**Background**

Contractors who inspect sewers, culverts and process pipes need a tethered, tracked crawler that carries a camera through wet, dirty lines. We make inspection equipment and will sell it to them at about 60 a year. Crews launch it by hand, clean it with a hose and service it in their own workshop.

**Goals**

- Drive in round pipe from 305 mm bore upward and on flat floors. The crew adapts it by hand on site.
- Travel at 5 m/min or more.
- Pull 520 N of tether drag. Ballast for grip may come out of the payload.
- Carry 68 kg of weights and instruments on a flat floor.
- Raise the camera by at least 200 mm under power, keeping its view level.
- Look round the whole pipe wall without having to unwind, and at least 120° to either side of straight ahead.
- Light the pipe, put a scale for defects in the picture, and show the tether behind when reversing.
- Let the tether pull from up to 25° to either side.
- Allow a belt change without disturbing the wiring.

**Constraints**

- Width on a flat floor at most 380 mm, length at most 1.2 m, mass at most 50 kg.
- IP68, for a working shift under 50 m of water with grit.
- The surface unit supplies 400 V DC and holds the stop button. The crawler may use 450 W.
- The maker has a general engineering shop with sheet work, welding, printing, machining and assembly. Its suppliers offer castings, mouldings, extrusions, gears, springs, heat treatment, coatings and electronics.

## Design

**What decides the size**

1. **Loads.** Pulling 520 N takes 260 N a track. With 68 kg aboard, about 113 kg stands on the belts, so grip needs a friction of 520 / (113 × 9.81) = 0.47. Bare, at 45 kg, it would need 1.18, so a full pull needs ballast. At 50 m the water presses with 0.49 MPa.

**Getting two tracks into a 305 mm bore**

2. **Scissors, not one hinge a side.** On a flat floor the tracks stand 243 mm apart. In the smallest pipe they must cant and also move inward.
   - One hinge at each track's inner pin, 83.4 mm from the middle, would leave the belt's outer edge 201 mm out at the 58° cant needed. That asks for a bore over 400 mm.
   - A hinge close to the middle, with the track directly beside it, cuts the flat gauge to about 123 mm.
   - So two levers cross on one shaft. Each carries the upper link of one track and the lower links of the other. A turn of 45.9° brings the inner pins to 23.5 mm from the middle and cants the tracks 58°. The belts then fit a circle of about 305 mm.
3. **Stops carry the weight.** In the smallest pipe the lower links lie on the keel. Stop screws serve two larger bores. On a flat floor each lever rests on two 6 mm dowels. The payload puts 168 N on each lever's wing and as much on its lower pins: 168 × 0.169 = 28 N m, or about 465 N a dowel. One nut clamps both levers.

**A drive that fits inside the belt**

4. **Motor lengthwise.** The gearmotor is 147 mm long and the track's body 76 mm wide, so it cannot lie across. It lies in a bored core, and a mitre pair turns the drive.
5. **Torque.** Gears of 12, 25 and 30 teeth give 2.5:1 after the 81:1 gearhead. The sprocket's 13 N m at a 40.4 mm pitch radius is 322 N a track; the 20 N m peak is 495 N. The gearhead sees 20 / 2.5 = 8 N m and is rated 15. At 25 rpm the belt runs 25 × 0.254 = 6.35 m/min.
6. **Middle gear.** It takes both tooth forces, 2 × 20 / 0.0225 = 1,780 N at the peak. It runs on a hardened 8 mm dowel in a bronze bush 9.8 mm long, at 23 MPa.
7. **Sprung idler.** In reverse both belt runs at the idler are tight, so the peak asks 2 × 495 = 990 N. Four springs of 34.2 N/mm, pressed 7.4 mm, give 1,010 N. Springs 2% soft, or an idler 0.15 mm further forward as the belt stretches, use up that margin, so the preload must be measured and the spring seats thickened if it falls short. A stone can push the idler back 3 mm.
8. **Brass tracks.** Aluminium would be lighter, but weight low down is grip. About 27 of the 45 kg lies in the tracks. The frame above them is aluminium.

**Raising the camera without tilting it**

9. **Parallel links.** A single arm would need a second sealed drive to level the camera. Two 228.6 mm links keep it level and lift it 228.6 × (sin 88° − sin 1°) = 224 mm.
10. **Screw, not a motor at the pivot.** A pivot motor would need a brake; a Tr12x2 screw holds by itself. Some 7 kg of head, lamps and carrier ask 15.7 N m when folded. The actuator's lever there is 61 mm, so it must push about 255 N, and under 300 N with the links; at 50 m the water adds up to 0.49 × 254 = 125 N on the rod. The 1.2 N m gearmotor gives about 1,100 N at a screw efficiency of 0.3. I size the pieces for 1,200 N.

**Seeing the whole wall**

11. **Pan.** A slip ring lets the fork turn endlessly. The motor gives 0.5 × 40 / 17 = 1.2 N m; I allow 0.5 for the seal at depth. A clutch slips at 1.5 N m.
12. **Tilt.** The head turns 140° each way. The belt doubles the motor's 0.2 N m to 0.4, against 0.15 allowed for O-rings and imbalance, and a clutch slips at 0.35. A second slip ring would not fit beside the head, so a flat cable coils round one trunnion.
13. **Light and scale.** Two finned lamps stand beside the camera, three small LEDs light its near field, and two line lasers give the scale. The lamp's 5 mm glass bears 1.21 × 0.49 × (24.8/5)² = 15 MPa.

**Electronics and tether behind**

14. **A jointed tail.** With the mast folded in 305 mm, the actuator's connector block clears the pipe by less than 3 mm, so no box fits on top. The box trails on a joint that swings 30° each way and lifts 15°. The full pull bends the lower shoulder screw's M8 root to 520 × 4.6 / 26.5 = 90 MPa.
15. **Supply.** An isolated converter makes 36 V. Tracks at their limit take 194 W, the lift 36, lamps 36, camera 18 and the 12 V units 7: about 290 W, or 320 with the converter's loss.
16. **Leads.** Six 5 mm leads plug into the tail's front. Each free run has a service loop; the left track's is 189 mm for 170 needed. Clips hold the mast leads behind the rear link's keeled front, away from the raised levers.

**Making 60 a year**

- Frame, mast, camera and box: 6061, milled or turned from stock. Castings would need patterns and could leak through pores. Shapes keep to a few set-ups, with open pockets and round corners.
- Track sides, cores and covers: brass, milled. The jack screw's hole starts on the chamfered nose and needs a jig.
- Sprocket shafts and idler axles: 420 stainless, hardened and ground where seals and bearings run. Track gears: 16MnCr5, hobbed and case-hardened.
- Belts: NBR on aramid cords, press-moulded, the one piece worth a mould.
- Bought: motors, mitre gears, bearings, seals, screw and nut, slip ring, cameras, converter and connectors.

**Assembly and service**

1. Fit motor, mitre gear and rear cap to the core, then the inner side, driver board and front cap.
2. Lay sprocket and idler in the belt, slide them on, and close with outer side, gears and cover.
3. Fit shaft, keel and nose block to the front plate, slide on the joined levers, and close with the rear plate.
4. Build the camera from the head outward; close the lamps.
5. Fit mast, carrier and actuator, then the tracks, then the tail. Plug in the leads and leak-test.

For a belt change the jack screws take the spring load. The outer hanger is unscrewed, then cover, final gear and outer side come off; the wired inner side stays.

**Check against the brief**

- Bore from 305 mm to flat floor: met by geometry, with less than 3 mm above. The crew resets it with a 19 mm spanner and a hexagon key. In bores between those of the stops only the clamp nut holds the setting, which is to be tested.
- Speed: met, 6.35 m/min at rated speed against 5.
- Pull of 520 N: not met at rated torque by this sum, and to be tested. The rated drive leaves 62 N a track for losses. With full payload all on the wear strips, a friction of 0.3 would cost 166 N; that is within the peak only. That makes (260 + 166) × 0.0404 = 17.2 N m at the sprocket, with the friction guessed and seal drag left out, so before release the track drives must be rated for their present peak of 20 N m, not 13; whether a stronger motor and driver fit and stay cool in the core is to be worked out. The model still has the drives rated for 13 N m. Grip is open too: pull tests in wet, dirty pipe must show the friction of 0.47, or the belts need another rubber or other lugs.
- Payload of 68 kg: to be tested; it shears the levers' 6 mm dowels with only 465 / 28.3 = 16 MPa.
- Camera lift: met, 224 mm against 200, and level.
- View: met. The pan is endless and the head turns 140° each way. To clear the line of sight at 120° straight to the left and right, the lamps' fronts must lie 130.5 × tan 30° = 75 mm behind the ball's middle. The long camera barrel puts them 78 mm behind; with one 55 mm shorter they would hide the wall beyond about 100°.
- Light, scale and rear view: fitted; picture quality to be tested.
- Tether angle: met, 30° against 25°.
- Belt change: met, but it opens seals, so a leak test must follow.
- Width: met, 342 mm of 380. Length: met, 1.08 m of 1.2 with the mast folded. Mass: 45 kg estimated, to be weighed.
- IP68 at 50 m: to be tested, over a whole shift with grit. The rotary shaft seals are rated 10 bar; the lamp caps' joints need particular attention.
- Supply: met, about 320 W of 450.

Weak spots:

- A lasting track stall brings the driver near its limit of 150 °C. I estimate 132 °C at the current limit with the brass cap at 40 °C. This stays open: the controller must cut a stall short, which isn't in the model yet, or the driver must be larger.
- The push rod has 0.95 mm of wall beside its nut's thread. It holds: 1,200 / 50.6 = 24 MPa, against a yield of over 200.
- The rear link has 1.6 mm at its channel's corners. Their stress at 1,200 N is to be worked out before release, and the corners thickened if it is too high.

**Belts within reach**

Fingers can reach the moving belts, so crews must cut the supply before handling. Each track's gear cover carries a warning triangle with a caught hand, and the manual must have them press the stop button and then pull the tether's plug at the tail; where the tether has to stay on for launching, the button stays pressed until all hands are off. Someone else could still release it, so the hazard remains until the surface unit has a stop button that can be locked when pressed, and the manual has crews lock it.

design.py (build123d, millimetres) builds the pieces and their assembly, and ends with product, the parts list, where each made piece names the folder of its shop programs. Its other words: bodies: what moves as one, the first standing still; joins: how the copies of a body hold; joints: a tree, each at 0 in the pose drawn; stops: copies that meet at the end of a range; loops: pins that close a linkage; couples: gears, screws, belts and cables; rolls: how it runs on the floor; springs: their two ends; cables: drawn only; order: each copy with the way it comes from, and how far; show: about six seconds of the product at work; along: threaded on before the wire is fixed; carries: the load of its use; yearly: how many are made in a year; spec: the ratings, loads, sizes and flows of such a product; drives: what moves each axis; tools: tool points with their payload. Part 1 of 5:

FILE: design.py
"""Tethered two-track pipe inspection crawler. x is to its left, y rearward, z up."""
import math
from functools import cache

from build123d import *


# ---- Pose
MAST_ANGLE, MAST_LOW, MAST_HIGH = 51, 1, 88  # from level
TAIL_YAW, TAIL_SWING, TAIL_LIFT = 21.5, 30, 15
TILT_RANGE = 140

# ---- Fits, threads and seals
PITCH = {2: 0.4, 2.5: 0.45, 3: 0.5, 4: 0.7, 5: 0.8, 6: 1, 8: 1.25, 10: 1.5, 12: 1.75}
CLEARANCE = {2: 2.4, 2.5: 2.9, 3: 3.4, 4: 4.5, 5: 5.5, 6: 6.6, 8: 9}
CAP_HEAD = {2: 3.8, 2.5: 4.5, 3: 5.5, 4: 7, 5: 8.5, 6: 10, 8: 13}  # ISO 4762
COUNTERBORE = {2: 4.3, 2.5: 5, 3: 6, 4: 7.6, 5: 9.5, 6: 11, 8: 14.5}
SINK = 2.24  # ISO 10642: head across, in diameters
LEAD_IN, PLAY, PRESS, F7, K6, M5, M6, N7 = 0.5, 0.05, 0.04, 0.025, 0.008, 0.01, 0.008, 0.01
DIAMOND_PLAY = 0.03  # one of each pair of dowels is a diamond pin; its head is this much under size and takes up 0.055 of their distance
CORD, GROOVE_W, GROOVE_H = 1.5, 2.15, 1.15  # O-ring cord and its groove
GROOVE_OFF = 2.25  # middle of a face groove from the opening that it surrounds
THIN_GROOVE_W, THIN_GROOVE_H = 1.5, 0.75  # for a cord of 1
BEARINGS = {"3000": (10, 26, 12), "6000": (10, 26, 8), "6001": (12, 28, 8), "6002": (15, 32, 9), "6700": (10, 15, 3), "6805": (25, 37, 7), "6902": (15, 28, 7), "698": (8, 19, 6)}
SOCKET_D, SOCKET_AF, SOCKET_H, PLUG_D, PLUG_L = 10, 14, 5, 14.5, 21  # the harness's connectors, M10 x 1
BOARD_T, SPACER_D, SPACER_H, LEAD_D = 1.6, 6, 5, 5
LEAD_GRIP, LEAD_PITCH = 0.4, 5.3  # clips and saddles squeeze a lead by 0.4

# ---- Pivots: a pin clamped in the fork, two flanged bushes in the knuckle
PIN_D, BUSH_D, BUSH_L, FLANGE_D, FLANGE_T, END_PLAY = 10, 12, 9, 18, 1, 0.1
GAP = FLANGE_T + END_PLAY
KNUCKLE_R, WASHER_D, WASHER_T = 11, 16, 1.6

# ---- Track module, about its middle; x is outward
TRACK_X, AXLE_Z, WHEEL_X, WHEEL_Y = 121.5, 50.8, 25, 158.75
BELT_W, BELT_IN, BELT_OUT = 50.8, 39, 44.45
TOOTH_PITCH, TOOTH_R, SPROCKET_TEETH = 12.7, 3, 20
PITCH_R = SPROCKET_TEETH * TOOTH_PITCH / (2 * math.pi)
LUGS, LUG_FOOT, LUG_TOP = 24, 18, 13
GUIDE_X, GUIDE_TIP, GUIDE_TAPER = 7, 31.5, 1  # a horn on each tooth keeps the belt in line
LANE_X, LANE_FLOOR = GUIDE_X + 0.5, GUIDE_TIP - 1  # the horns' lane through wheels, wear strips and core
CARCASS_W, CARCASS_T = 44, 0.8  # the cords lie on the pitch line, with 1 mm of rubber between them and the sprocket
CARCASS_PAD = 3  # pads of cured rubber stand the carcass off the mould; they lie in the horns' lane, where nothing bears
CORE_X, CORE_Y, CORE_Z, CORE_BORE, CORE_ROOM = 26, 114, 32.5, 45, 44.5
SIDE_X, SIDE_R, SIDE_CHAMFER = 38.1, 38.1, 8
SIDE_BREAK = 0.4  # on the back edge and round the window: the sides are too long to tumble
WINDOW_Y, WINDOW_Z, TENSION_X, NOSE_D, NOSE_DEPTH = (-172, -111), 15, 32, 9.5, 15.5
SLIDER_Y, SEAT_T, SPRING_X, SPRING_Z = (-170, -152), 3, 32.3, 7
# Four springs of 34.2 N/mm press the idler into the belt with 1010 N. The peak pull in reverse asks 990 N, so the idler gives way only to a stone
SPRING_D, SPRING_WIRE, SPRING_COILS, SPRING_FREE = 12.5, 2.5, 10, 45.4
SPRING_FITTED = WINDOW_Y[1] - SEAT_T - SLIDER_Y[1]
RECOIL, REBATE_Z, REBATE_R, REBATE_T = 3, 23, 2.5, 2.5  # the slider's flange runs in a rebate, whose end stops it when it has freed 6 mm of belt
JACK_D, JACK_L, JACK_TIP = 6, 12, WINDOW_Y[0] - 0.5  # the jack screw stands clear of the slider; it is run in only to slacken the belt
IDLER_SEAL, IDLER_BEARING, IDLER_STUB, IDLER_FLATS = (12, 32, 7), 9.5, (10, 8), 8  # the seals lie flush with the idler's faces, the bearings behind them
SIDE_SCREWS = [(y, z) for y in (-97, 8, 70) for z in (-23.5, 23.5)]
MOUNT_Z, OUTER_HOLES, INNER_HOLES = 19.5, (-159,), (-161, -153, -66, -25)
SIDE_DOWELS = [(-84, MOUNT_Z), (39, -MOUNT_Z)]
HANGER_SCREWS = [(25, MOUNT_Z), (53, -MOUNT_Z)]
BRACKET_HOLES = (-50, -16.5, 16.5, 50)  # from the middle of the chassis
MODULE, PINION_TEETH, PINION_SHIFT, MIDDLE_TEETH, FINAL_TEETH, BACKLASH = 1.5, 12, 0.3, 25, 30, 0.1
MIDDLE_Y = WHEEL_Y - MODULE * (MIDDLE_TEETH + FINAL_TEETH) / 2
CROSS_Y = MIDDLE_Y - MODULE * ((MIDDLE_TEETH + PINION_TEETH) / 2 + PINION_SHIFT)
GEAR_X, GEAR_W, GEAR_FLOOR, GEAR_ROOF, GEAR_PIN = 35.5, 9, 35, 45, (27.2, 47.4)
GEAR_PLAY, GEAR_WAIST, FINAL_HEX, FINAL_HUB, FINAL_RECESS = 0.75, 20, 12, 20, 5
COVER_X, COVER_R, COVER_FRONT = 48.6, 33, 64
COVER_SCREWS = [(y, z) for y in (83, 142) for z in (-26.5, 26.5)]
CARRIER_D, CARRIER_X, CARRIER_NOSE, CARRIER_FLOAT, DRIVE_SEAL = 40, 33, 15, 0.2, (17, 28, 7)
GRIT_GAP = 0.3  # between the sprocket and each carrier's nose: it keeps stones from the seal, and the carrier in its seat
MITRE_TEETH, MITRE_SEAT, SHAFT_FLAT, SHIM_T, PILOT_H = 20, 21, 4.2, 1, 2
CROSS_BEARING = CARRIER_X - BEARINGS["6000"][2]
BULKHEAD_Y = (CROSS_Y - MITRE_SEAT - BEARINGS["6902"][2] - SHIM_T - PILOT_H, CROSS_Y - MITRE_SEAT)
DRIVE_MOTOR = [(42, 70), (40, 71), (30, 6)]  # diameter and length of gearhead, motor and encoder
GEARHEAD_PCD, GEARHEAD_PILOT, PORT_D, GEAR_PORT_D = 35, 28, 30, 34
PLUG_Y, PLUG_PORT_D = -94, 22  # the groove round this port ends 2.7 short of the window
CAP_T, CAP_SPIGOT = 3, 4.8
CAP_SCREWS = [(x, z) for x in (-20, 20) for z in (-26, 26)]
STRIP_T, STRIP_X, STRIP_SCREWS = 3.4, (LANE_X + WHEEL_X) / 2, (-85, 0, 85)
TRACK_BOARD_D, TRACK_BOARD_HOLES, TRACK_PLUGS = 42, [(0, -16), (0, 16)], [(-13.5, 0), (13, -5), (13, 5)]
GAP_PAD, GAP_PAD_T, PLUG_H = (-9.5, -12, 9.5, 12), 3, 9.8  # the pad under the track's driver, and a mated JST XH plug
RECESS_X, RECESS_Z, RECESS_END = 34, 13, 15
PLUG_END, PLUG_STOPS = -42, [(-41, -9), (-41, 9)]  # two screw heads behind the track plug's shoulders lock it on its socket
SADDLE_Y, SADDLE_Z, SADDLE_T = 118, 9.5, 3  # the saddle that takes the pull of the track's lead

# ---- Chassis, about the middle of its centre shaft
CHASSIS_Y, CHASSIS_Z = 41.5, 147
INSIDE, LINK_Y, FRONT_T, REAR_T = 64, 63.5, 12.5, 19
HUB_R, SHAFT_D, WING_UNDER, KNUCKLE_STEP, KNUCKLE_PLAY = 16, 12, -3, 26, 0.2
WING_PIN, OUTER_PIN, INNER_PIN = (85.5, -6.5), (160, -48), (TRACK_X - SIDE_X, -48)
SLEEVE_Y = 22  # half the notch in the inner bracket's knuckle, which a sleeve fills
ROOT_SCREW, ROOT_DOWEL = (36, -11.5), (46, -21)
EAR_Y, LOWER_Y = 44.5, 51.5  # inner faces of the upper link's ears and of the lower links
UPPER_L = math.dist(WING_PIN, OUTER_PIN)
KEEL_X, KEEL_BOTTOM, KEEL_SCREW_Z, KEEL_DOWEL_X = 12.5, -97, -89, 8
SETTING = math.degrees(math.acos((KEEL_X + KNUCKLE_R) / math.hypot(*INNER_PIN)) + math.atan2(INNER_PIN[1], INNER_PIN[0]))
LUG_HOLLOW_R, LUG_HOLLOW_ANGLE = 7, 108  # the hollow beside the lower link's knuckle, through which the belt's lugs pass in the smallest pipe
KEEL_LAND, KEEL_LAND_BLEND = 13, 20  # the land on the link's other flank, which then lies flat on the keel
NOSE_T, NOSE_SCREWS = 24, [(x, z) for x in (-6, 6) for z in (-61.5, -53.5)]
PLATE_SCREWS = [(-9, -25.5), (9, -25.5)]
STOP_SCREWS = [(k * x, z) for x, z in ((24, -33), (19.5, -51)) for k in (-1, 1)]  # run in 4 mm, they bear the lower links in 750 and 450 mm pipe
LEVEL_PIN, LEVEL_PIN_D, LEVEL_PIN_IN, LEVEL_NOTCH = (30.5, 4), 6, 9, 6  # the wings lie on these dowels on a flat floor
WING_SCREWS, WING_RECESS_Z = [(68, -19), (68, 19)], 8
CLEVIS_X, SCALE_X, SCALE_T, SCALE_SCREWS = (-47, 38), 45, 3.04, (-8, 6)
SCALE_OUTLINE = (INSIDE + 0.5, -15, INSIDE + REAR_T - 0.5, 44)
TAIL_SCREWS = [(x, z) for x in (-14, 14) for z in (-45, -22)]

# ---- Mast. A link's own z runs along it, its y toward its back
MAST_L, MAST_X, MAST_R, FOOT_X = 228.6, 22.2, 11.1, 11.1
FRONT_PIVOT, REAR_PIVOT = (-48, 76), (115, 179)
CHANNEL_X, CHANNEL_FLOOR, CHANNEL_TOP = 17.5, 12.3, 30
REAR_HUB_R, MAST_KEEL = 9, (8.5, 206)  # the rear link's hub and the run of its keeled front, both clear of the raised wings
BASE_PIN = (43, -6)  # the actuator's, on the rear link
CLIP, CLIP_REACH, CLIP_WALL = (21, 58), 8.4, 1.2  # the clips hold the leads behind the rear link's keel, where the raised wings can't pinch them

# ---- Actuator, along its z from the base pin
ACT_W, ACT_BASE, ACT_HOUSING, ACT_MOTOR_FACE, ACT_RECESS, ACT_TOP, ACT_TUBE = 34, 11, 17, 91.5, 94.5, 114, 208
ACT_BEARING = ACT_TOP - BEARINGS["3000"][2]
ACT_SCREWS = [(x, y) for x in (-13.3, 13.3) for y in (-13.3, 13.3)]
ACT_MOTOR_SCREWS = [(-8.5, 0), (8.5, 0)]
ROD_D, ROD_STUD, ROD_BORE, ROD_BORE_D, EYE_R, EYE_NECK, NUT_D, NUT_L, SCREW_LEAD = 18, 10.5, 87.5, 14.5, 10.5, 19.5, 16, 14, 2
COLLAR_T, END_WASHER, ROD_BUSH, WIPER = 2, (5.3, 14, 1.5), (ROD_D, 20, 12), (ROD_D - 2 * PLAY, 24, 4)
BUSH_TOP, ROD_SEAL = ACT_TUBE - 9.5, ACT_TUBE - 7.5
JUNCTION_X, JUNCTION_Y, JUNCTION_Z, JUNCTION_PORT, JUNCTION_PLUG, JUNCTION_TAG = 54, (0.5, 22), (56, 96), (8.2, 68), (47, 9.5), (34, 60)
JUNCTION_SCREWS = [(12.5, 81), (12.5, 91)]

# ---- Carrier, about the camera axis at the front of its main plate
FOOT_PIN, CARRIER_T, HANDLE_Z, HANDLE_D = (-95, -57), 19, 91, 19
TOP_PIN = (FOOT_PIN[0] + REAR_PIVOT[0] - FRONT_PIVOT[0], FOOT_PIN[1] + REAR_PIVOT[1] - FRONT_PIVOT[1])
CRANK_PIN = (TOP_PIN[0] + 8, TOP_PIN[1] + 61)
EAR_T, EAR_SCREWS, FOOT_SCREWS = 10, (28, 52), (-62.5, -51.5)
EAR_DOWELS, FINGER_X, FINGER_R = (40, 66), 16, 13  # the dowels that line up the ears, and the room for fingers round the camera's plug
EAR_X = MAST_X + GAP + EAR_T
PEAK_Y, PEAK_T, TIE, TIE_D, LOBE = -138, 12.7, (55, 35), 12, (47, 78)
CAMERA_SCREWS = [(x, z) for x in (-15, 15) for z in (-24, 24)]
LAMP_X, LAMP_BRACKET_T, LAMP_PAD, LAMP_MOUNT, LAMP_SLOT = 94, 11, 31, 19, 24
LAMP_TOP_SCREW, LAMP_LOW_SCREW = (66, 48), (55, 4)

# ---- The actuator's length with the mast folded and upright; its nut then lies on the collar and on the end washer
CRANK = Vector(CRANK_PIN) - Vector(TOP_PIN)
ACT_SHUT, ACT_OPEN = [(CRANK.rotate(Axis.Z, angle - 90) + Vector(0, MAST_L) - Vector(BASE_PIN)).length for angle in (MAST_LOW, MAST_HIGH)]
ROD_L = ACT_SHUT - EYE_NECK - ACT_TOP - COLLAR_T
SCREW_END = ACT_OPEN - EYE_NECK - ROD_L + NUT_L

# ---- Lamp, along its z from the front
LAMP_L, LAMP_D, BEZEL_D, BEZEL_L, LAMP_FACE, LAMP_BORE, LAMP_CAP_T, LAMP_SPIGOT = 167, 63.5, 73, 18, 9, 50, 8, 7
FINS, FIN_START, FIN_PITCH, FIN_GAP, FIN_ROOT = 9, 26, 7, 4.15, 56
BEZEL_PCD, BEZEL_TURN, LAMP_PCD, LAMP_WINDOW, LED_FLOOR = 64, 17, 56.6, (52, 5), 19.5
REFLECTOR_D, REFLECTOR_SEAT = 40.6, 15.5  # the reflector stands on a shoulder, 2.5 clear of the LED's board and its solder joints
LED_BORE, LED_WALL, PAD_T, LED_LEADS, LED_WAY = 39, 12.5, 0.3, [(0, -17.7), (0, 17.7)], 2.8  # each lead comes up through a hole of its own to an eye in the board's rim
LAMP_BOARD_D, LAMP_BOARD_HOLES, LAMP_PLUGS = 46, [(0, -17), (0, 17)], [(-14, 0), (14, 0)]

# ---- Camera, about the middle of its ball
BALL_Y, BALL_R, HEAD_X, CHEEK_X, COVER_SEAM, COVER_LAND = -276, 44.45, 30, 30.5, 35.5, 0.5  # the lamps' fronts lie 78 behind the ball's middle, clear of a line of sight at 120 degrees
LENS_D, LENS_PITCH, LENS_THREAD = 28, 0.5, 2.7  # the ring that holds the window
LENS_SPANNER, LENS_NOTCH = 12.2, (1.3, 1.5)  # the spanner's notches: radius, width and depth
HEAD_FACE, HEAD_BACK, HEAD_BORE, HEAD_FLOOR = -42, 24, 50, -12
WINDOW_SEAT, WINDOW_GROOVE, LENS_HOLE = -35.5, (9.5, 12.1, 1.5), 17
LIGHT_R, LIGHT_D, LIGHT_TURNS = 29.5, 17.5, (65, 115, 270)
LIGHT_SEAT, LIGHT_FLOOR, LED_D, LED_T, LED_LEAD_R, GUIDE_SEAL = -21, -14, 15, 2.5, 23.5, 1.2
LASER, LASER_EARS, LASER_FLOOR, LASER_PORT_R, LASER_PORT_T = (16, -25.5), 9, 42.3, 6.5, 1.6
LASER_SLOT, LASER_SLOT_TURN = [(-2.4, -0.3, 2.4), (3.1, -0.3, 2.2)], 127  # the slot lies where the upright fan of 45 degrees crosses the port
LASER_SEAT, LASER_BACK, LASER_D, LASER_L, LASER_WINDOW = -25.5, -16, 4, 8, (6, 1.5)
TILT_STOP, TILT_STOP_D, TILT_STOP_L = (18, 135), 3, 8  # a dowel in the cheek, as radius and angle
STUB_D, STUB_PITCH, STUB_NECK, TRUNNION_HEX, NANO_D, NANO_L = 8, 0.75, 1.5, 4, 3.9, 19
FLEX_T, FLEX_BORE, HUB_D, HUB_END, HUB_SLOT = 0.15, 4.6, 9, 41.2, 2.2  # the head's flat cable, 4.2 wide, and the lead trunnion's hub that it is wound on
COIL_X, COIL_R, COIL_TURNS = -38.8, (5.2, 10), 2.5
FLEX_SOCKET, HEAD_FLEX_Y, CHEEK_FLEX = (7, 5.6, 2.5), 21, (18, -7)
ZOOM_X, ZOOM_EARS = 15, 19.5
HEAD_SCREWS = [(x, z) for x in (-15, 15) for z in (-26.5, 26.5)]
FORK_BASE, CHEEK_END, PAN_SEAM, TILT_MOTOR_Y = 47, 73, 79, 58.9
CHEEK_SCREWS = [(-20, 0), (3, -18), (3, 18), (47, -19.5), (47, 19.5), (63, -17.5), (63, 17.5)]
TILT_MOTOR = [(12, 18), (11.5, 16)]
BAND_SCREW_Y, BAND_SCREW_TURN, FLOOR_HOLES = 68, 52, [(-18, -31), (18, -31)]
TILT_PULLEYS, PULLEY_X, SLIP_T = (32, 16), (36.5, 41), 0.5  # GT2 teeth, and the wall of a slip clutch's tolerance ring
BARREL_WALL, BARREL_END, BARREL_BORE, BARREL_SCREW_Y = 108, 268, 79, 264
BARREL_MOUTH, BARREL_RAMP, PLATE_D, PLATE_STEP = 80.2, (260.2, 262), 78, 128  # the cap's O-ring passes the screw holes in the wider mouth
PAN_SLEEVE, PAN_SHAFT_D, INDEX_R, INDEX_MAGNET, INDEX_HOLE = (25, 28, 8.5), 22, 8, (3, 2), 20
PAN_MODULE, PAN_TEETH, PAN_PINION_TEETH, PAN_PLATE_Y, PAN_PLATE_T = 1, 40, 17, 124, 3
PAN_RING_Y, PAN_SHAFT_END = 117, 120
PAN_MOTOR_Z = -PAN_MODULE * (PAN_TEETH + PAN_PINION_TEETH) / 2
PAN_POSTS = [(-28, -12), (28, -12), (0, 31)]
CAMERA_BOARD_D, CAMERA_BOARD_HOLES, CAMERA_PLUGS = 70, [(-26, -15), (26, -15), (0, 30)], [(-16, 0), (0, -27), (11, 0), (0, 13)]

# ---- Tail, about the middle of its universal joint
TAIL_Y, TAIL_Z, POST_X, POST_Z = 209, 108, 12.5, 28
POST_R, HORN_Y, HORN_R = 2, 38, 7  # the post's stop for the tail's swing
BASE_X, BASE_Z, TOP_Z = 50, (-40, -23), (POST_Z + GAP, 48)
BOX_X, BOX_Y, BOX_TOP, BOX_SHOULDER, BOX_COVER_T, BOX_PAD = 55, (92, 244), 66, 53, 6, 4
BOX_ROOM, BOX_ROOM_R = (104, -15, 234, 45), 14
BOX_SCREWS = [(y, z) for y in (98, 238) for z in (-17, 47)]
BOX_FEET = [(x, y) for x in (-30, 30) for y in (98, 239)]
BOX_NOSE, LID_EDGE, LID_SLOPE, LID_SINK, COVER_NOTCH = 3, 3, 13, 8, 3.5
LID_X, LID_T, LID_ROOM, LID_SCREWS = 34, 11, (-18, 110, 18, 224), [(x, y) for x in (-27, 27) for y in (104, 227)]
HARNESS_Y, HARNESS_DOWELS = 54, [(-36, 60), (36, 60)]  # a dowel and a diamond pin
SOCKETS = [(k * x, z) for k in (1, -1) for x, z in ((26, -12), (37, 3), (26, 18))]
HARNESS_SCREWS = [(x, z) for x in (-44, 44) for z in (-10, 16)]
TOP_SCREWS, SKID_SCREWS, TOW = [(-15, 60), (15, 60)], [(x, y) for x in (-30, 30) for y in (48, 146)], (224, -31.5)
REAR_CAMERA_Z, NECK_L, CUP_D, WAIST_D, TUBE_RING_T, REAR_TUBE_D, REAR_TUBE_END = 53, 52, 52, 26, 3, 38, 127
NECK_SPANNER, NECK_SPANNER_D = 27, 6
CUP_FLOOR, TUBE_FLANGE, TUBE_SCREWS_R = 42, (42, 3), 23.5  # the ring holds the tube by its flange
NECK_BORE, POTTING_L, POTTED_WIRE = 8, 30, 2
MAIN_BOARD, MAIN_BOARD_HOLES = (112, 52), [(x, y) for x in (-51, 51) for y in (-21, 21)]
MAIN_PLUGS = [(x, y) for x in (43, 26) for y in (-12, 0, 12)] + [(4, -17), (-46, -8), (-46, 9)]
BRICK_HOLES = [(x - 20.5, y) for x in (-25.4, 25.4) for y in (-24.15, 24.15)]  # the half-brick standard's 50.8 x 48.3
MODEM_HOLES, UNIT_H = [(32, -18), (32, 18)], 12.7
FUSE_Y, FUSE_HOLES, FUSE_H, EARTH_Y, EARTH_Z = 160, [(-23, 0), (23, 0)], 15, 190, -11
BOND_Y, COVER_BOND, LID_BOND, LUG_T = 140, (-58, 0), (-9, 120), 0.8  # earth screws in box, converter cover and lid; their seats are masked bare

X, Y, Z, CUT = Vector(1, 0, 0), Vector(0, 1, 0), Vector(0, 0, 1), Mode.SUBTRACT


# ======== Sketches and features that many pieces share
def polar(r, degrees):
    return r * math.cos(math.radians(degrees)), r * math.sin(math.radians(degrees))


def ring_of(r, count, start=0):
    return [polar(r, start + k * 360 / count) for k in range(count)]


def at(point, way=Z, x_dir=None):
    """A place whose z points along way."""
    return Location(Plane(origin=point, z_dir=way, x_dir=x_dir or (Y if abs(Vector(way).X) > 0.9 else X - Vector(way) * Vector(way).X)))


def joined(bends):
    """The face inside a ring of arcs (start, middle, end) with straight lines between them."""
    edges = []
    for (a, m, b), (c, _, _) in zip(bends, bends[1:] + bends[:1]):
        straight = (b - c).length > 1e-4
        if (a - b).length > 1e-4:
            edges.append(Edge.make_three_point_arc(a, m, b if straight else c))
        if straight:
            edges.append(Edge.make_line(b, c))
    with BuildSketch() as sketch:
        make_face(edges)
    return sketch.sketch


def outline(*corners):
    """A polygon of corners (u, v), or (u, v, radius) where one is rounded."""
    points, bends = [Vector(c[0], c[1]) for c in corners], []
    for k, (p, corner) in enumerate(zip(points, corners)):
        if len(corner) == 2:
            bends.append((p, p, p))
            continue
        a, b, r = (points[k - 1] - p).normalized(), (points[(k + 1) % len(points)] - p).normalized(), corner[2]
        half = math.acos(a.dot(b)) / 2
        bends.append((p + a * (r / math.tan(half)), p + (a + b).normalized() * (r / math.sin(half) - r), p + b * (r / math.tan(half))))
    return joined(bends)


def wrap(*circles):
    """A band led anticlockwise round circles (u, v, radius); a negative radius makes a hollow, 0 a corner."""
    normals, bends = [], []
    for (u, v, r), (p, q, s) in zip(circles, circles[1:] + circles[:1]):
        normals.append(math.atan2(q - v, p - u) - math.acos(max(-1, min(1, (r - s) / math.hypot(p - u, q - v)))))
    for k, (u, v, r) in enumerate(circles):
        start, turn = normals[k - 1], (normals[k] - normals[k - 1]) % math.tau - (math.tau if r < 0 else 0)
        bends.append(tuple(Vector(u + r * math.cos(start + f * turn), v + r * math.sin(start + f * turn)) for f in (0, 0.5, 1)))
    return joined(bends)


def frame(u0, v0, u1, v1, r=0, grow=0):
    """A rectangle between two corners, rounded by r and grown all round."""
    u0, u1, v0, v1 = min(u0, u1) - grow, max(u0, u1) + grow, min(v0, v1) - grow, max(v0, v1) + grow
    return outline(*[(u, v, r + grow) if r else (u, v) for u, v in ((u0, v0), (u1, v0), (u1, v1), (u0, v1))])


def disc(r, *centres):
    with BuildSketch() as sketch:
        with Locations(*(centres or [(0, 0)])):
            Circle(r)
    return sketch.sketch


def mirrored(*half):
    """The right half of a symmetric outline, from the bottom up, with its left half."""
    return [*half, *[(-c[0], *c[1:]) for c in reversed(half) if c[0]]]


def along_x(sketch, a, b, mode=Mode.ADD):
    """Extrudes a sketch in y and z from x = a to b."""
    extrude(Plane.YZ.offset(a) * sketch, amount=b - a, dir=X, mode=mode)


def along_y(sketch, a, b, mode=Mode.ADD):
    """Extrudes a sketch in x and z from y = a to b."""
    extrude(Plane.XZ.offset(-a) * sketch, amount=b - a, dir=Y, mode=mode)


def along_z(sketch, a, b, mode=Mode.ADD):
    extrude(Plane.XY.offset(a) * sketch, amount=b - a, dir=Z, mode=mode)


def turned(*corners, axis=Axis.Z, mode=Mode.ADD):
    """Revolves an outline of (radius, place along the axis)."""
    revolve((Plane.XZ if axis == Axis.Z else Plane.XY) * outline(*corners), axis, mode=mode)


def break_edges(builder, axis, size, ends=(0, -1)):
    """Chamfers the outline of the end faces along an axis."""
    faces = builder.faces().filter_by(axis).group_by(axis)
    chamfer([e for k in ends for f in faces[k] for e in f.outer_wire().edges()], size)


@cache
def cutter(*profile):
    with BuildPart() as tool:
        turned((0, profile[0][1]), *profile, *([(0, profile[-1][1])] if profile[-1][0] else []))
    return tool.part


def sunk(points, way, *profile):
    """Cuts a hole of (radius, depth) steps at each point, going in along way."""
    add([at(p, way) * cutter(*profile) for p in points], mode=CUT)


def point_of(d):
    return d / 2 * math.tan(math.radians(20))


def drilled(points, way, d, depth):
    sunk(points, way, (d / 2, 0), (d / 2, depth), (0, depth + point_of(d)))


def bored(points, way, d, depth, through=False):
    """A seat with a lead-in, at both ends if it goes through."""
    r = d / 2
    sunk(points, way, (r + LEAD_IN, 0), (r, LEAD_IN), *([(r, depth - LEAD_IN), (r + LEAD_IN, depth)] if through else [(r, depth)]))


def dowelled(points, way, d, depth):
    sunk(points, way, (d / 2 + 0.3, 0), (d / 2, 0.3), (d / 2, depth), (d / 2 - 0.1, depth), (d / 2 - 0.1, depth + 0.8), (0, depth + 0.8 + point_of(d - 0.2)))


def tapped(points, way, d, depth, pitch=None):
    """A blind thread; the tap drill goes two pitches deeper."""
    pitch = pitch or PITCH[d]
    core, end = round(d - pitch + 0.01, 1), depth + 2 * pitch
    sunk(points, way, (d / 2, 0), (d / 2, depth), (core / 2, depth), (core / 2, end), (0, end + point_of(core)))


def screw_holes(points, way, d, length, sink=0):
    """Clearance holes, counterbored sink deep."""
    head = [(COUNTERBORE[d] / 2, 0), (COUNTERBORE[d] / 2, sink)] if sink else []
    sunk(points, way, *head, (CLEARANCE[d] / 2, sink), (CLEARANCE[d] / 2, length))


def countersunk(points, way, d, length, below=0.1):
    r, hole = SINK * d / 2 + below, CLEARANCE[d] / 2
    sunk(points, way, (r, 0), (hole, r - hole), (hole, length))


def seal_groove(along, shape, face, inward):
    """A face groove for an O-ring round shape(grow)."""
    along(shape(GROOVE_OFF + GROOVE_W / 2) - shape(GROOVE_OFF - GROOVE_W / 2), face, face + inward * GROOVE_H, CUT)


def ring_groove(r, start):
    """The corners of an O-ring groove in a spigot of radius r."""
    return (r, start), (r - GROOVE_H, start), (r - GROOVE_H, start + GROOVE_W), (r, start + GROOVE_W)


def hexagon(across):
    return outline(*ring_of(across / math.sqrt(3), 6))


def gear(module, teeth, shift=0):
    """An involute spur gear of 20 degrees with a tooth on its x axis."""
    pitch, angle = module * teeth / 2, math.radians(20)
    base, tip, root, roll = pitch * math.cos(angle), pitch + (1 + shift) * module, pitch - (1.25 - shift) * module, lambda a: math.tan(a) - a
    half = lambda r: math.degrees((module * (math.pi / 2 + 2 * shift * math.tan(angle)) - BACKLASH) / (2 * pitch) + roll(angle) - roll(math.acos(min(1, base / r))))
    low, step = max(base, root + 0.3 * module), 360 / teeth
    flank, foot = [low + (tip - low) * f for f in (0, 0.3, 1)], half(low) + math.degrees(0.25 * module / root)
    tooth = [[(r, -half(r)) for r in flank], [(tip, half(tip) * f) for f in (-1, 0, 1)], [(r, half(r)) for r in flank[::-1]], [(root, a) for a in (foot, step / 2, step - foot)]]
    return joined([tuple(Vector(polar(r, a + k * step)) for r, a in arc) for k in range(teeth) for arc in tooth])


def round_board(d, holes, lead_hole=0):
    with BuildPart() as p:
        along_z(disc(d / 2) - disc(1.6, *holes), 0, BOARD_T)
        if lead_hole:
            along_z(disc(lead_hole / 2), 0, BOARD_T, CUT)
    return p.part


# ======== Track module
def gear_room(grow=0):
    """The outline round the three spur gears, waisted at the rear cover screws."""
    front, middle, final = [MODULE * (n / 2 + 1) + GEAR_PLAY for n in (PINION_TEETH + 2, MIDDLE_TEETH, FINAL_TEETH)]
    span = WHEEL_Y - MIDDLE_Y
    run = (span ** 2 + (middle + GEAR_WAIST) ** 2 - (final + GEAR_WAIST) ** 2) / (2 * span)
    rise = math.sqrt((middle + GEAR_WAIST) ** 2 - run ** 2)
    side = lambda s: [(MIDDLE_Y, 0, middle + grow), (MIDDLE_Y + run, s * rise, grow - GEAR_WAIST)]
    return wrap((CROSS_Y, 0, front + grow), *side(-1), (WHEEL_Y, 0, final + grow), *reversed(side(1)))


def ports(s):
    """The openings in one side of the core, as place and diameter: for the mitre gear, and for the small bearing and the socket."""
    return [(CROSS_Y, GEAR_PORT_D)] if s > 0 else [(CROSS_Y, PORT_D), (PLUG_Y, PLUG_PORT_D)]


def side_features(p, s):
    """What both sides of a track have; s is 1 on the outer side and -1 on the inner."""
    thick, way = SIDE_X - CORE_X, X * -s
    along_x(wrap((-WHEEL_Y, 0, SIDE_R), (WHEEL_Y, 0, SIDE_R)), s * CORE_X, s * SIDE_X)
    front, back = (-1, 0) if s > 0 else (0, -1)
    break_edges(p, Axis.X, SIDE_CHAMFER, [front])
    break_edges(p, Axis.X, SIDE_BREAK, [back])
    reliefs = disc(2.5, *[(y, z) for y in (WINDOW_Y[0] + 1.5, WINDOW_Y[1] - 1.5) for z in (1.5 - WINDOW_Z, WINDOW_Z - 1.5)])
    along_x(frame(WINDOW_Y[0], -WINDOW_Z, WINDOW_Y[1], WINDOW_Z) + reliefs, s * CORE_X, s * SIDE_X, CUT)
    chamfer(p.faces().sort_by(Axis.X)[front].inner_wires()[0].edges(), SIDE_BREAK)
    along_x(frame(WINDOW_Y[0], -REBATE_Z, SLIDER_Y[1] + RECOIL, REBATE_Z, REBATE_R), s * CORE_X, s * (CORE_X + REBATE_T), CUT)
    mouth, hole = NOSE_D / 2, JACK_D / 2  # M6, for the jack screw
    sunk([(s * TENSION_X, -WHEEL_Y - SIDE_R, 0)], Y, (mouth, 0), (mouth, NOSE_DEPTH), (hole, NOSE_DEPTH + 0.6 * (mouth - hole)), (hole, WINDOW_Y[0] + WHEEL_Y + SIDE_R))
    screw_holes([(s * SIDE_X, y, z) for y, z in SIDE_SCREWS], way, 5, thick, 5.6)
    drilled([(s * SIDE_X, y, k * z) for y, z in SIDE_DOWELS for k in (-1, 1)], way, 5, thick)
    drilled([(s * SIDE_X, y, z) for y in (OUTER_HOLES if s > 0 else INNER_HOLES) for z in (-MOUNT_Z, MOUNT_Z)], way, 4, thick)  # M4, for weights and accessories
    bored([(s * CORE_X, WHEEL_Y, 0)], -way, CARRIER_D, CARRIER_X + CARRIER_FLOAT - CORE_X)


def make_outer_side():
    with BuildPart() as p:
        side_features(p, 1)
        bored([(CORE_X, CROSS_Y, 0)], X, BEARINGS["6000"][1] - N7, CARRIER_X - CORE_X)
        along_x(gear_room(), GEAR_FLOOR, SIDE_X, CUT)
        along_x(disc(13.5, (WHEEL_Y, 0)) + disc(11, (CROSS_Y, 0)), CORE_X, SIDE_X, CUT)
        drilled([(SIDE_X, y, k * z) for y, z in HANGER_SCREWS for k in (-1, 1)], -X, 6, SIDE_X - CORE_X)
        drilled([(SIDE_X, y, z) for y, z in COVER_SCREWS], -X, 4, SIDE_X - CORE_X)
        bored([(GEAR_FLOOR, MIDDLE_Y, 0)], -X, 8, GEAR_FLOOR - GEAR_PIN[0])  # blind, for the middle gear's pin
    return p.part


def make_inner_side():
    with BuildPart() as p:
        side_features(p, -1)
        bored([(-CORE_X, CROSS_Y, 0)], -X, BEARINGS["698"][1], BEARINGS["698"][2] + CARRIER_FLOAT)
        drilled([(-SIDE_X, y, z) for y, z in [*PLUG_STOPS, (SADDLE_Y, -SADDLE_Z), (SADDLE_Y, SADDLE_Z)]], X, 4, SIDE_X - CORE_X)  # M4
        along_x(disc(13.5, (WHEEL_Y, 0)), -CORE_X, -CARRIER_X - 1, CUT)  # clears the inner rings
        along_x(disc(7.5, (CROSS_Y, 0)), -CORE_X, -CARRIER_X, CUT)
        along_x(frame(WINDOW_Y[1] - 6, -RECESS_Z, RECESS_END, RECESS_Z, 5), -RECESS_X, -SIDE_X, CUT)
        drilled([(-SIDE_X, PLUG_Y, 0)], X, 10.2, SIDE_X - CORE_X)
        drilled([(-SIDE_X, CHASSIS_Y + y, z) for y in BRACKET_HOLES[:3] for z in (-MOUNT_Z, MOUNT_Z)], X, 6, SIDE_X - CORE_X)
    return p.part


def make_gear_cover():
    with BuildPart() as p:
        along_x(outline((COVER_FRONT, -COVER_R, 3), (WHEEL_Y + COVER_R, -COVER_R, COVER_R), (WHEEL_Y + COVER_R, COVER_R, COVER_R), (COVER_FRONT, COVER_R, 3)), SIDE_X, COVER_X)
        break_edges(p, Axis.X, 2, [-1])
        along_x(gear_room(), SIDE_X, GEAR_ROOF, CUT)
        seal_groove(along_x, gear_room, SIDE_X, 1)
        screw_holes([(COVER_X, y, z) for y, z in COVER_SCREWS], -X, 4, COVER_X - SIDE_X, 4.5)
        along_x(disc(4, (MIDDLE_Y, 0)), GEAR_ROOF, GEAR_PIN[1], CUT)  # bears the outer end of the middle gear's pin
        drilled([(COVER_X, WHEEL_Y, 0)], -X, 8, COVER_X - GEAR_ROOF)  # M8 x 0.75, for the leak test and for grease
    return p.part


def make_track_core():
    with BuildPart() as p:
        along_y(frame(-CORE_X, -CORE_Z, CORE_X, CORE_Z), -CORE_Y, CORE_Y)
        for s, end in zip((-1, 1), BULKHEAD_Y):
            along_y(disc(CORE_ROOM / 2), s * CORE_Y, end, CUT)
            bored([(0, s * CORE_Y, 0)], Y * -s, CORE_BORE, 8)
        bored([(0, BULKHEAD_Y[1], 0)], -Y, GEARHEAD_PILOT, BULKHEAD_Y[1] - BULKHEAD_Y[0])  # for the gearhead's pilot and the mitre gear's bearing
        screw_holes([(x, BULKHEAD_Y[1], z) for x, z in ring_of(GEARHEAD_PCD / 2, 4, 45)], -Y, 4, BULKHEAD_Y[1] - BULKHEAD_Y[0])
        for s in (-1, 1):
            for y, d in ports(s):
                along_x(disc(d / 2, (y, 0)), s * CORE_X, s * 14, CUT)
                seal_groove(along_x, lambda grow: disc(d / 2 + grow, (y, 0)), s * CORE_X, -s)
            along_y(frame(-LANE_X, s * LANE_FLOOR, LANE_X, s * CORE_Z), -CORE_Y, CORE_Y, CUT)
            tapped([(s * CORE_X, y, z) for y, z in SIDE_SCREWS], X * -s, 5, 11.5)
            dowelled([(s * CORE_X, y, z) for y, z in SIDE_DOWELS], X * -s, 5, 6)
            tapped([(x, s * CORE_Y, z) for x, z in CAP_SCREWS], Y * -s, 3, 8.5)
            tapped([(x, y, s * CORE_Z) for x in (-STRIP_X, STRIP_X) for y in STRIP_SCREWS], Z * -s, 3, 6)
    return p.part


def core_cap_blank():
    with BuildPart() as p:
        r = (CORE_BORE - PLAY) / 2
        turned((0, -CAP_T), (42.5, -CAP_T), (42.5, 0), (r, 0), *ring_groove(r, 1.1), (r, CAP_SPIGOT - LEAD_IN), (r - LEAD_IN, CAP_SPIGOT), (0, CAP_SPIGOT))
    return p.part


def make_core_cap():
    with BuildPart() as p:
        add(core_cap_blank())
        along_z(frame(0.5 - CORE_X, -LANE_FLOOR, CORE_X - 0.5, LANE_FLOOR, 3), -CAP_T, CAP_SPIGOT, Mode.INTERSECT)
        countersunk([(x, y, -CAP_T) for x, y in CAP_SCREWS], Z, 3, CAP_T)
        tapped([(x, y, CAP_SPIGOT) for x, y in TRACK_BOARD_HOLES], -Z, 3, 5)
    return p.part


def make_wear_strip():
    with BuildPart() as p:
        along_z(frame(LANE_X - STRIP_X, -CORE_Y, WHEEL_X - STRIP_X, CORE_Y, 3), 0, STRIP_T)
        break_edges(p, Axis.Z, 1, [-1])
        countersunk([(0, y, STRIP_T) for y in STRIP_SCREWS], -Z, 3, STRIP_T, 0.4)
    return p.part


def on_belt(run):
    """The place at this run along the pitch line from the belt's nose: on the wheels' centre line, its y pointing outward."""
    straight, bend = 2 * WHEEL_Y, math.pi * PITCH_R
    lap, run = divmod(run + bend / 2, straight + bend)
    place = Pos(-WHEEL_Y, 0) * Rot(0, 0, math.degrees(run / PITCH_R)) if run < bend else Pos(run - bend - WHEEL_Y, 0) * Rot(0, 0, 180)
    return Rot(0, 0, 180 * lap) * place


def belt_blank():
    length = 4 * WHEEL_Y + math.tau * PITCH_R
    lug = outline((-LUG_FOOT / 2, BELT_OUT - 1.5), (LUG_FOOT / 2, BELT_OUT - 1.5), (LUG_TOP / 2, AXLE_Z, 0.8), (-LUG_TOP / 2, AXLE_Z, 0.8))
    tooth, teeth = disc(TOOTH_R, (0, BELT_IN)), [on_belt(k * TOOTH_PITCH) for k in range(round(length / TOOTH_PITCH))]
    with BuildPart() as horn:
        along_z(outline(*mirrored((TOOTH_R - 1.2, GUIDE_TIP), (TOOTH_R - 0.5, BELT_IN))), -GUIDE_X, GUIDE_X)
        along_x(outline((BELT_IN, -GUIDE_X), (BELT_IN, GUIDE_X), (GUIDE_TIP + 2, GUIDE_X), (GUIDE_TIP, GUIDE_X - GUIDE_TAPER), (GUIDE_TIP, GUIDE_TAPER - GUIDE_X), (GUIDE_TIP + 2, -GUIDE_X)), -TOOTH_R, TOOTH_R, Mode.INTERSECT)
    with BuildPart() as p:
        with BuildSketch(Plane.YZ):
            SlotCenterToCenter(2 * WHEEL_Y, 2 * BELT_OUT)
            SlotCenterToCenter(2 * WHEEL_Y, 2 * BELT_IN, mode=CUT)
            add([on_belt(k * length / LUGS) * lug for k in range(LUGS)])
            add([spot * tooth for spot in teeth])
        extrude(amount=BELT_W / 2, both=True)
        add([Plane.YZ.location * spot * horn.part for spot in teeth])
    return p.part


def make_belt():
    with BuildPart() as p:
        add(belt_blank())
        add(make_belt_carcass(), mode=CUT)
    return p.part


def sprocket_blank():
    recess, hub, bore = 23, CARRIER_NOSE - GRIT_GAP, DRIVE_SEAL[0] / 2
    half = [(LANE_FLOOR, LANE_X), (BELT_IN, LANE_X), (BELT_IN, WHEEL_X), (recess, WHEEL_X), (recess, hub), (bore + LEAD_IN, hub), (bore, hub - LEAD_IN)]
    with BuildPart() as p:
        turned(*half, *[(r, -z) for r, z in reversed(half)])
    return p.part


def make_sprocket():
    with BuildPart() as p:
        add(sprocket_blank())
        along_z(disc(TOOTH_R + 0.3, *ring_of(BELT_IN, SPROCKET_TEETH)), -WHEEL_X, WHEEL_X, CUT)
        drilled([(BELT_IN, 0, 0)], -X, 6, BELT_IN + 20)
    return p.part


def sprocket_shaft_blank(stock=0):
    """stock: what is left on the seal lands and bearing seats for grinding."""
    with BuildPart() as p:
        seal, seat, corners = DRIVE_SEAL[0] / 2 - 0.01 + stock, (15 + K6) / 2 + stock, 7
        land, shoulder, end = CARRIER_X - BEARINGS["6002"][2], CARRIER_X - 0.1, GEAR_X + GEAR_W - FINAL_RECESS - 0.2
        turned((0, -CARRIER_X), (corners, -CARRIER_X), (seat, LEAD_IN + stock - CARRIER_X), (seat, -land), (8.1, -land), (seal, 1 - land), (seal, land - 1), (8.1, land),
               (seat, land), (seat, shoulder - LEAD_IN - stock), (corners, shoulder), (corners, end - 1.4), (corners - 1.4, end), (0, end))
        tapped([(0, 0, end)], -Z, 6, 12)
    return p.part


def make_sprocket_shaft(stock=0):
    with BuildPart() as p:
        add(sprocket_shaft_blank(stock))
        along_z(disc(9) - hexagon(FINAL_HEX - 2 * PLAY), CARRIER_X - 0.1, GEAR_X + GEAR_W, CUT)  # drives the final gear
        drilled([(9, 0, 0)], -X, 6, 18)
    return p.part


def make_bearing_carrier():
    """A slip fit in the side. The seal goes in from the wet end, and the water presses it onto the web."""
    with BuildPart() as p:
        r, (_, outer, width), (shaft, seal, deep) = (CARRIER_D - PLAY) / 2, BEARINGS["6002"], DRIVE_SEAL
        web, seat = CARRIER_NOSE + deep, CARRIER_X - width
        turned((seal / 2 + LEAD_IN, CARRIER_NOSE), (19, CARRIER_NOSE), (19, 23), (22, 23), (22, CORE_X), (r, CORE_X), *ring_groove(r, 28.5), (r, CARRIER_X - LEAD_IN), (r - LEAD_IN, CARRIER_X),
               (outer / 2 + LEAD_IN, CARRIER_X), (outer / 2, CARRIER_X - LEAD_IN), (outer / 2, seat), (13.5, seat), (13.5, seat - 0.5), (shaft / 2 + 0.5, seat - 0.5), (shaft / 2 + 0.5, web),
               (seal / 2, web), (seal / 2, CARRIER_NOSE + LEAD_IN))
    return p.part


def final_gear_blank(stock=0):
    """Along z from the teeth's inner face; the hub bears on the bearing's inner ring. stock: what is left on that face for grinding."""
    r, tip, hub, floor = FINAL_HEX / 2, MODULE * (FINAL_TEETH / 2 + 1), CARRIER_X - GEAR_X - stock, GEAR_W - FINAL_RECESS
    with BuildPart() as p:
        turned((r, hub + stock + 1.2), (r + 1.2 + stock, hub), (FINAL_HUB / 2, hub), (FINAL_HUB / 2, 0), (tip, 0), (tip, GEAR_W), (WASHER_D / 2 + 1, GEAR_W), (WASHER_D / 2 + 1, floor), (r, floor))
    return p.part


def make_final_gear():
    with BuildPart() as p:
        add(final_gear_blank())
        along_z(disc(30) - gear(MODULE, FINAL_TEETH), 0, GEAR_W, CUT)
        along_z(hexagon(FINAL_HEX), CARRIER_X - GEAR_X, GEAR_W, CUT)
    return p.part


def make_middle_gear():
    with BuildPart() as p:
        along_z(gear(MODULE, MIDDLE_TEETH), 0, GEAR_W)
        bored([(0, 0, 0)], Z, 12, GEAR_W, through=True)
    return p.part

def pinion_shaft_blank(stock=0):
    """stock: what is left on the journals for grinding. They are k6 and m5, and take bearings of C3 clearance."""
    with BuildPart() as p:
        small, large, tip, collar, end = (8 + K6) / 2 + stock, (10 + M5) / 2 + stock, MODULE * (PINION_TEETH / 2 + 1 + PINION_SHIFT), CARRIER_X, -CORE_X - BEARINGS["698"][2]
        turned((0, end + 3.5), (2, end), (3.5, end), (small, end + LEAD_IN + stock), (small, -CORE_X), (4.5, -CORE_X), (large, LEAD_IN + stock - CORE_X), (large, collar),
               (6.5, collar), (6.5, GEAR_X), (tip, GEAR_X), (tip, GEAR_X + GEAR_W), (0, GEAR_X + GEAR_W))
    return p.part


def make_pinion_shaft():
    with BuildPart() as p:
        add(pinion_shaft_blank())
        along_z(disc(20) - gear(MODULE, PINION_TEETH, PINION_SHIFT), GEAR_X, GEAR_X + GEAR_W, CUT)
        along_z(frame(SHAFT_FLAT, -5, 6, 5), -CORE_X, CROSS_BEARING, CUT)  # drives the mitre gear
    return p.part


def make_idler():
    """Packed with grease between two seals, which the water presses onto their shoulders."""
    r, seat, (_, seal, deep) = BELT_IN - TOOTH_R, BEARINGS["6001"][1] / 2 - PRESS, IDLER_SEAL
    shoulder = WHEEL_X - deep
    half = [(LANE_FLOOR, LANE_X), (r, LANE_X), (r, WHEEL_X - 1), (r - 1, WHEEL_X), (seal / 2 + LEAD_IN, WHEEL_X), (seal / 2, WHEEL_X - LEAD_IN), (seal / 2, shoulder),
            (seat + LEAD_IN, shoulder), (seat, shoulder - LEAD_IN), (seat, IDLER_BEARING), (11.5, IDLER_BEARING)]
    with BuildPart() as p:
        turned(*half, *[(a, -z) for a, z in reversed(half)])
    return p.part


def idler_axle_blank(stock=0):
    """stock: what is left on the bearing seats and seal lands for grinding."""
    seat, stub, end = (IDLER_SEAL[0] + K6) / 2 + stock, IDLER_STUB[0] / 2 - PLAY, CORE_X + IDLER_STUB[1]
    half = [(7.5, IDLER_BEARING), (seat, IDLER_BEARING), (seat, CORE_X - LEAD_IN), (seat - LEAD_IN, CORE_X), (stub, CORE_X), (stub, end - 1), (stub - 1, end), (0, end)]
    with BuildPart() as p:
        turned(*half, *[(r, -z) for r, z in reversed(half)])
    return p.part


def make_idler_axle(stock=0):
    """The flats on its stubs bear the springs' load, and keep the seals' drag from turning it."""
    d, length = IDLER_STUB
    with BuildPart() as p:
        add(idler_axle_blank(stock))
        for s in (-1, 1):
            along_z(disc(d) - frame(-d, PLAY - IDLER_FLATS / 2, d, IDLER_FLATS / 2 - PLAY), *sorted((s * CORE_X, s * (CORE_X + length))), CUT)
    return p.part


def spring_spigots():
    return disc(SPRING_D / 2 - SPRING_WIRE - 0.2, (SPRING_X, -SPRING_Z), (SPRING_X, SPRING_Z))


def make_slider():
    with BuildPart() as p:
        along_y(frame(CORE_X, 0.1 - WINDOW_Z, SIDE_X - 0.4, WINDOW_Z - 0.1), *SLIDER_Y)
        along_y(spring_spigots(), SLIDER_Y[1], SLIDER_Y[1] + 4)
        flange = REBATE_Z - REBATE_R - 0.1
        along_y(frame(CORE_X, -flange, CORE_X + REBATE_T - 0.1, flange), *SLIDER_Y)  # keeps it in the window
        d, length = IDLER_STUB
        along_x(frame(-WHEEL_Y - IDLER_FLATS / 2, -d / 2, IDLER_FLATS / 2 - WHEEL_Y, d / 2, 2.1), CORE_X, CORE_X + length + 0.5, CUT)  # the axle's seat
        chamfer(p.faces().sort_by(Axis.X)[0].inner_wires()[0].edges(), 0.3)
    return p.part


def make_spring_seat():
    with BuildPart() as p:
        along_y(frame(CORE_X + 0.2, 0.1 - WINDOW_Z, SIDE_X - 0.4, WINDOW_Z - 0.1), WINDOW_Y[1] - SEAT_T, WINDOW_Y[1])
        along_y(spring_spigots(), WINDOW_Y[1] - SEAT_T - 4, WINDOW_Y[1] - SEAT_T)
    return p.part


def make_tension_spring():
    with BuildPart() as p:
        along_z(disc(SPRING_D / 2) - disc(SPRING_D / 2 - SPRING_WIRE), 0, SPRING_FITTED)
    return p.part


def make_track_board():
    return round_board(TRACK_BOARD_D, TRACK_BOARD_HOLES)


# ======== Chassis
def on_track(pin):
    """A pivot of the chassis, in the left track's x and z."""
    return pin[0] - TRACK_X, pin[1] + CHASSIS_Z - AXLE_Z


def knuckle_plate(pin, face, out, bottom):
    """The section of a plate that lies on a track's side at x = face and ends above in a knuckle."""
    (x, z), blend = pin, 6.5
    drop = math.sqrt((KNUCKLE_R + blend) ** 2 - (x - face + blend) ** 2)
    return wrap((face, bottom, 0), (out - 1.5, bottom, 0), (out, bottom + 1.5, 0), (x, z, KNUCKLE_R), (face - blend, z - drop, -blend))


def hanger_features(s):
    """s is 1 for the left track's hanger and -1 for the right one's, which lies the other way up on its track."""
    (x, z), half, front, rear, bottom, shoulder = on_track(OUTER_PIN), EAR_Y - GAP, 2, 61, -27, 34
    out = x + KNUCKLE_R
    along_y(knuckle_plate((x, z), SIDE_X, out, bottom), CHASSIS_Y - half, CHASSIS_Y + half)
    along_x(frame(rear, bottom - 10, rear + 40, shoulder, 5) + frame(front - 20, bottom - 10, front, shoulder, 5), 0, out, CUT)
    for k in (-1, 1):
        bored([(x, CHASSIS_Y + k * half, z)], Y * -k, BUSH_D, BUSH_L + 1)
    drilled([(x, CHASSIS_Y - half, z)], Y, 10.5, 2 * half)
    screw_holes([(out, *hole) for hole in HANGER_SCREWS], -X, 6, out - SIDE_X, 6.4)
    drilled([(out, SIDE_DOWELS[1][0], 0)], -X, 5, out - SIDE_X)
    if s < 0:
        mirror(about=Plane.XY, mode=Mode.REPLACE)


def make_left_hanger():
    with BuildPart() as p:
        hanger_features(1)
    return p.part


def make_right_hanger():
    with BuildPart() as p:
        hanger_features(-1)
    return p.part


def make_inner_bracket():
    """About its pin; +x is away from the track."""
    drop, half, bottom = on_track(INNER_PIN)[1], LOWER_Y - GAP, -41.5
    with BuildPart() as p:
        along_y(knuckle_plate((0, 0), 0, KNUCKLE_R, bottom), -LINK_Y, LINK_Y)
        for k in (-1, 1):
            along_x(frame(k * half, -KNUCKLE_R - 1.5, k * (LINK_Y + 10), 20, 2.5), -KNUCKLE_R, KNUCKLE_R, CUT)
            bored([(0, k * half, 0)], Y * -k, BUSH_D, BUSH_L + 1)
        drilled([(0, -half, 0)], Y, 10.5, 2 * half)
        along_x(frame(-SLEEVE_Y, -KNUCKLE_R - 1.5, SLEEVE_Y, 20, 2.5), -KNUCKLE_R, KNUCKLE_R, CUT)
        screw_holes([(KNUCKLE_R, y, MOUNT_Z - drop) for y in BRACKET_HOLES], -X, 6, KNUCKLE_R, 6.4)
        drilled([(KNUCKLE_R, y, MOUNT_Z - drop) for y in (-33.5, 0, 33.5)], -X, 5, KNUCKLE_R)
    return p.part


def make_pin_sleeve():
    """Along z about its middle."""
    r, bore, end = KNUCKLE_R, PIN_D / 2 + 0.1, SLEEVE_Y - 0.5
    half = [(r, end - LEAD_IN), (r - LEAD_IN, end), (bore + LEAD_IN, end), (bore, end - LEAD_IN)]
    with BuildPart() as p:
        turned(*half, *[(a, -z) for a, z in reversed(half)])
    return p.part


def make_upper_link():
    """About its inner pin, x toward the outer one."""
    r, notch, blend = KNUCKLE_R, 21, 10
    run = math.sqrt((r + blend) ** 2 - blend ** 2)
    with BuildPart() as p:
        along_y(wrap((0, 0, r), (run, -blend, -blend), (UPPER_L - run, -blend, -blend), (UPPER_L, 0, r)), -LINK_Y, LINK_Y)
        break_edges(p, Axis.Y, 0.6)
        along_z(frame(-2 * r, -EAR_Y, notch, EAR_Y, 3.5) + frame(UPPER_L - notch, -EAR_Y, UPPER_L + 2 * r, EAR_Y, 3.5), -r, r, CUT)
        bored([(x, -LINK_Y, 0) for x in (0, UPPER_L)], Y, PIN_D, 2 * LINK_Y, through=True)
        drilled([(x, -56, r) for x in (23, 36, 49, 62)] + [(x, -43, r) for x in (28, 57)] + [(UPPER_L / 2, y, r) for y in (-38, 0, 38)], -Z, 4, r + 1)  # M4, for accessories
        for k in (-1, 1):
            tapped([(UPPER_L / 2, k * LINK_Y, r / 2)], Y * -k, 4, 10)
    return p.part
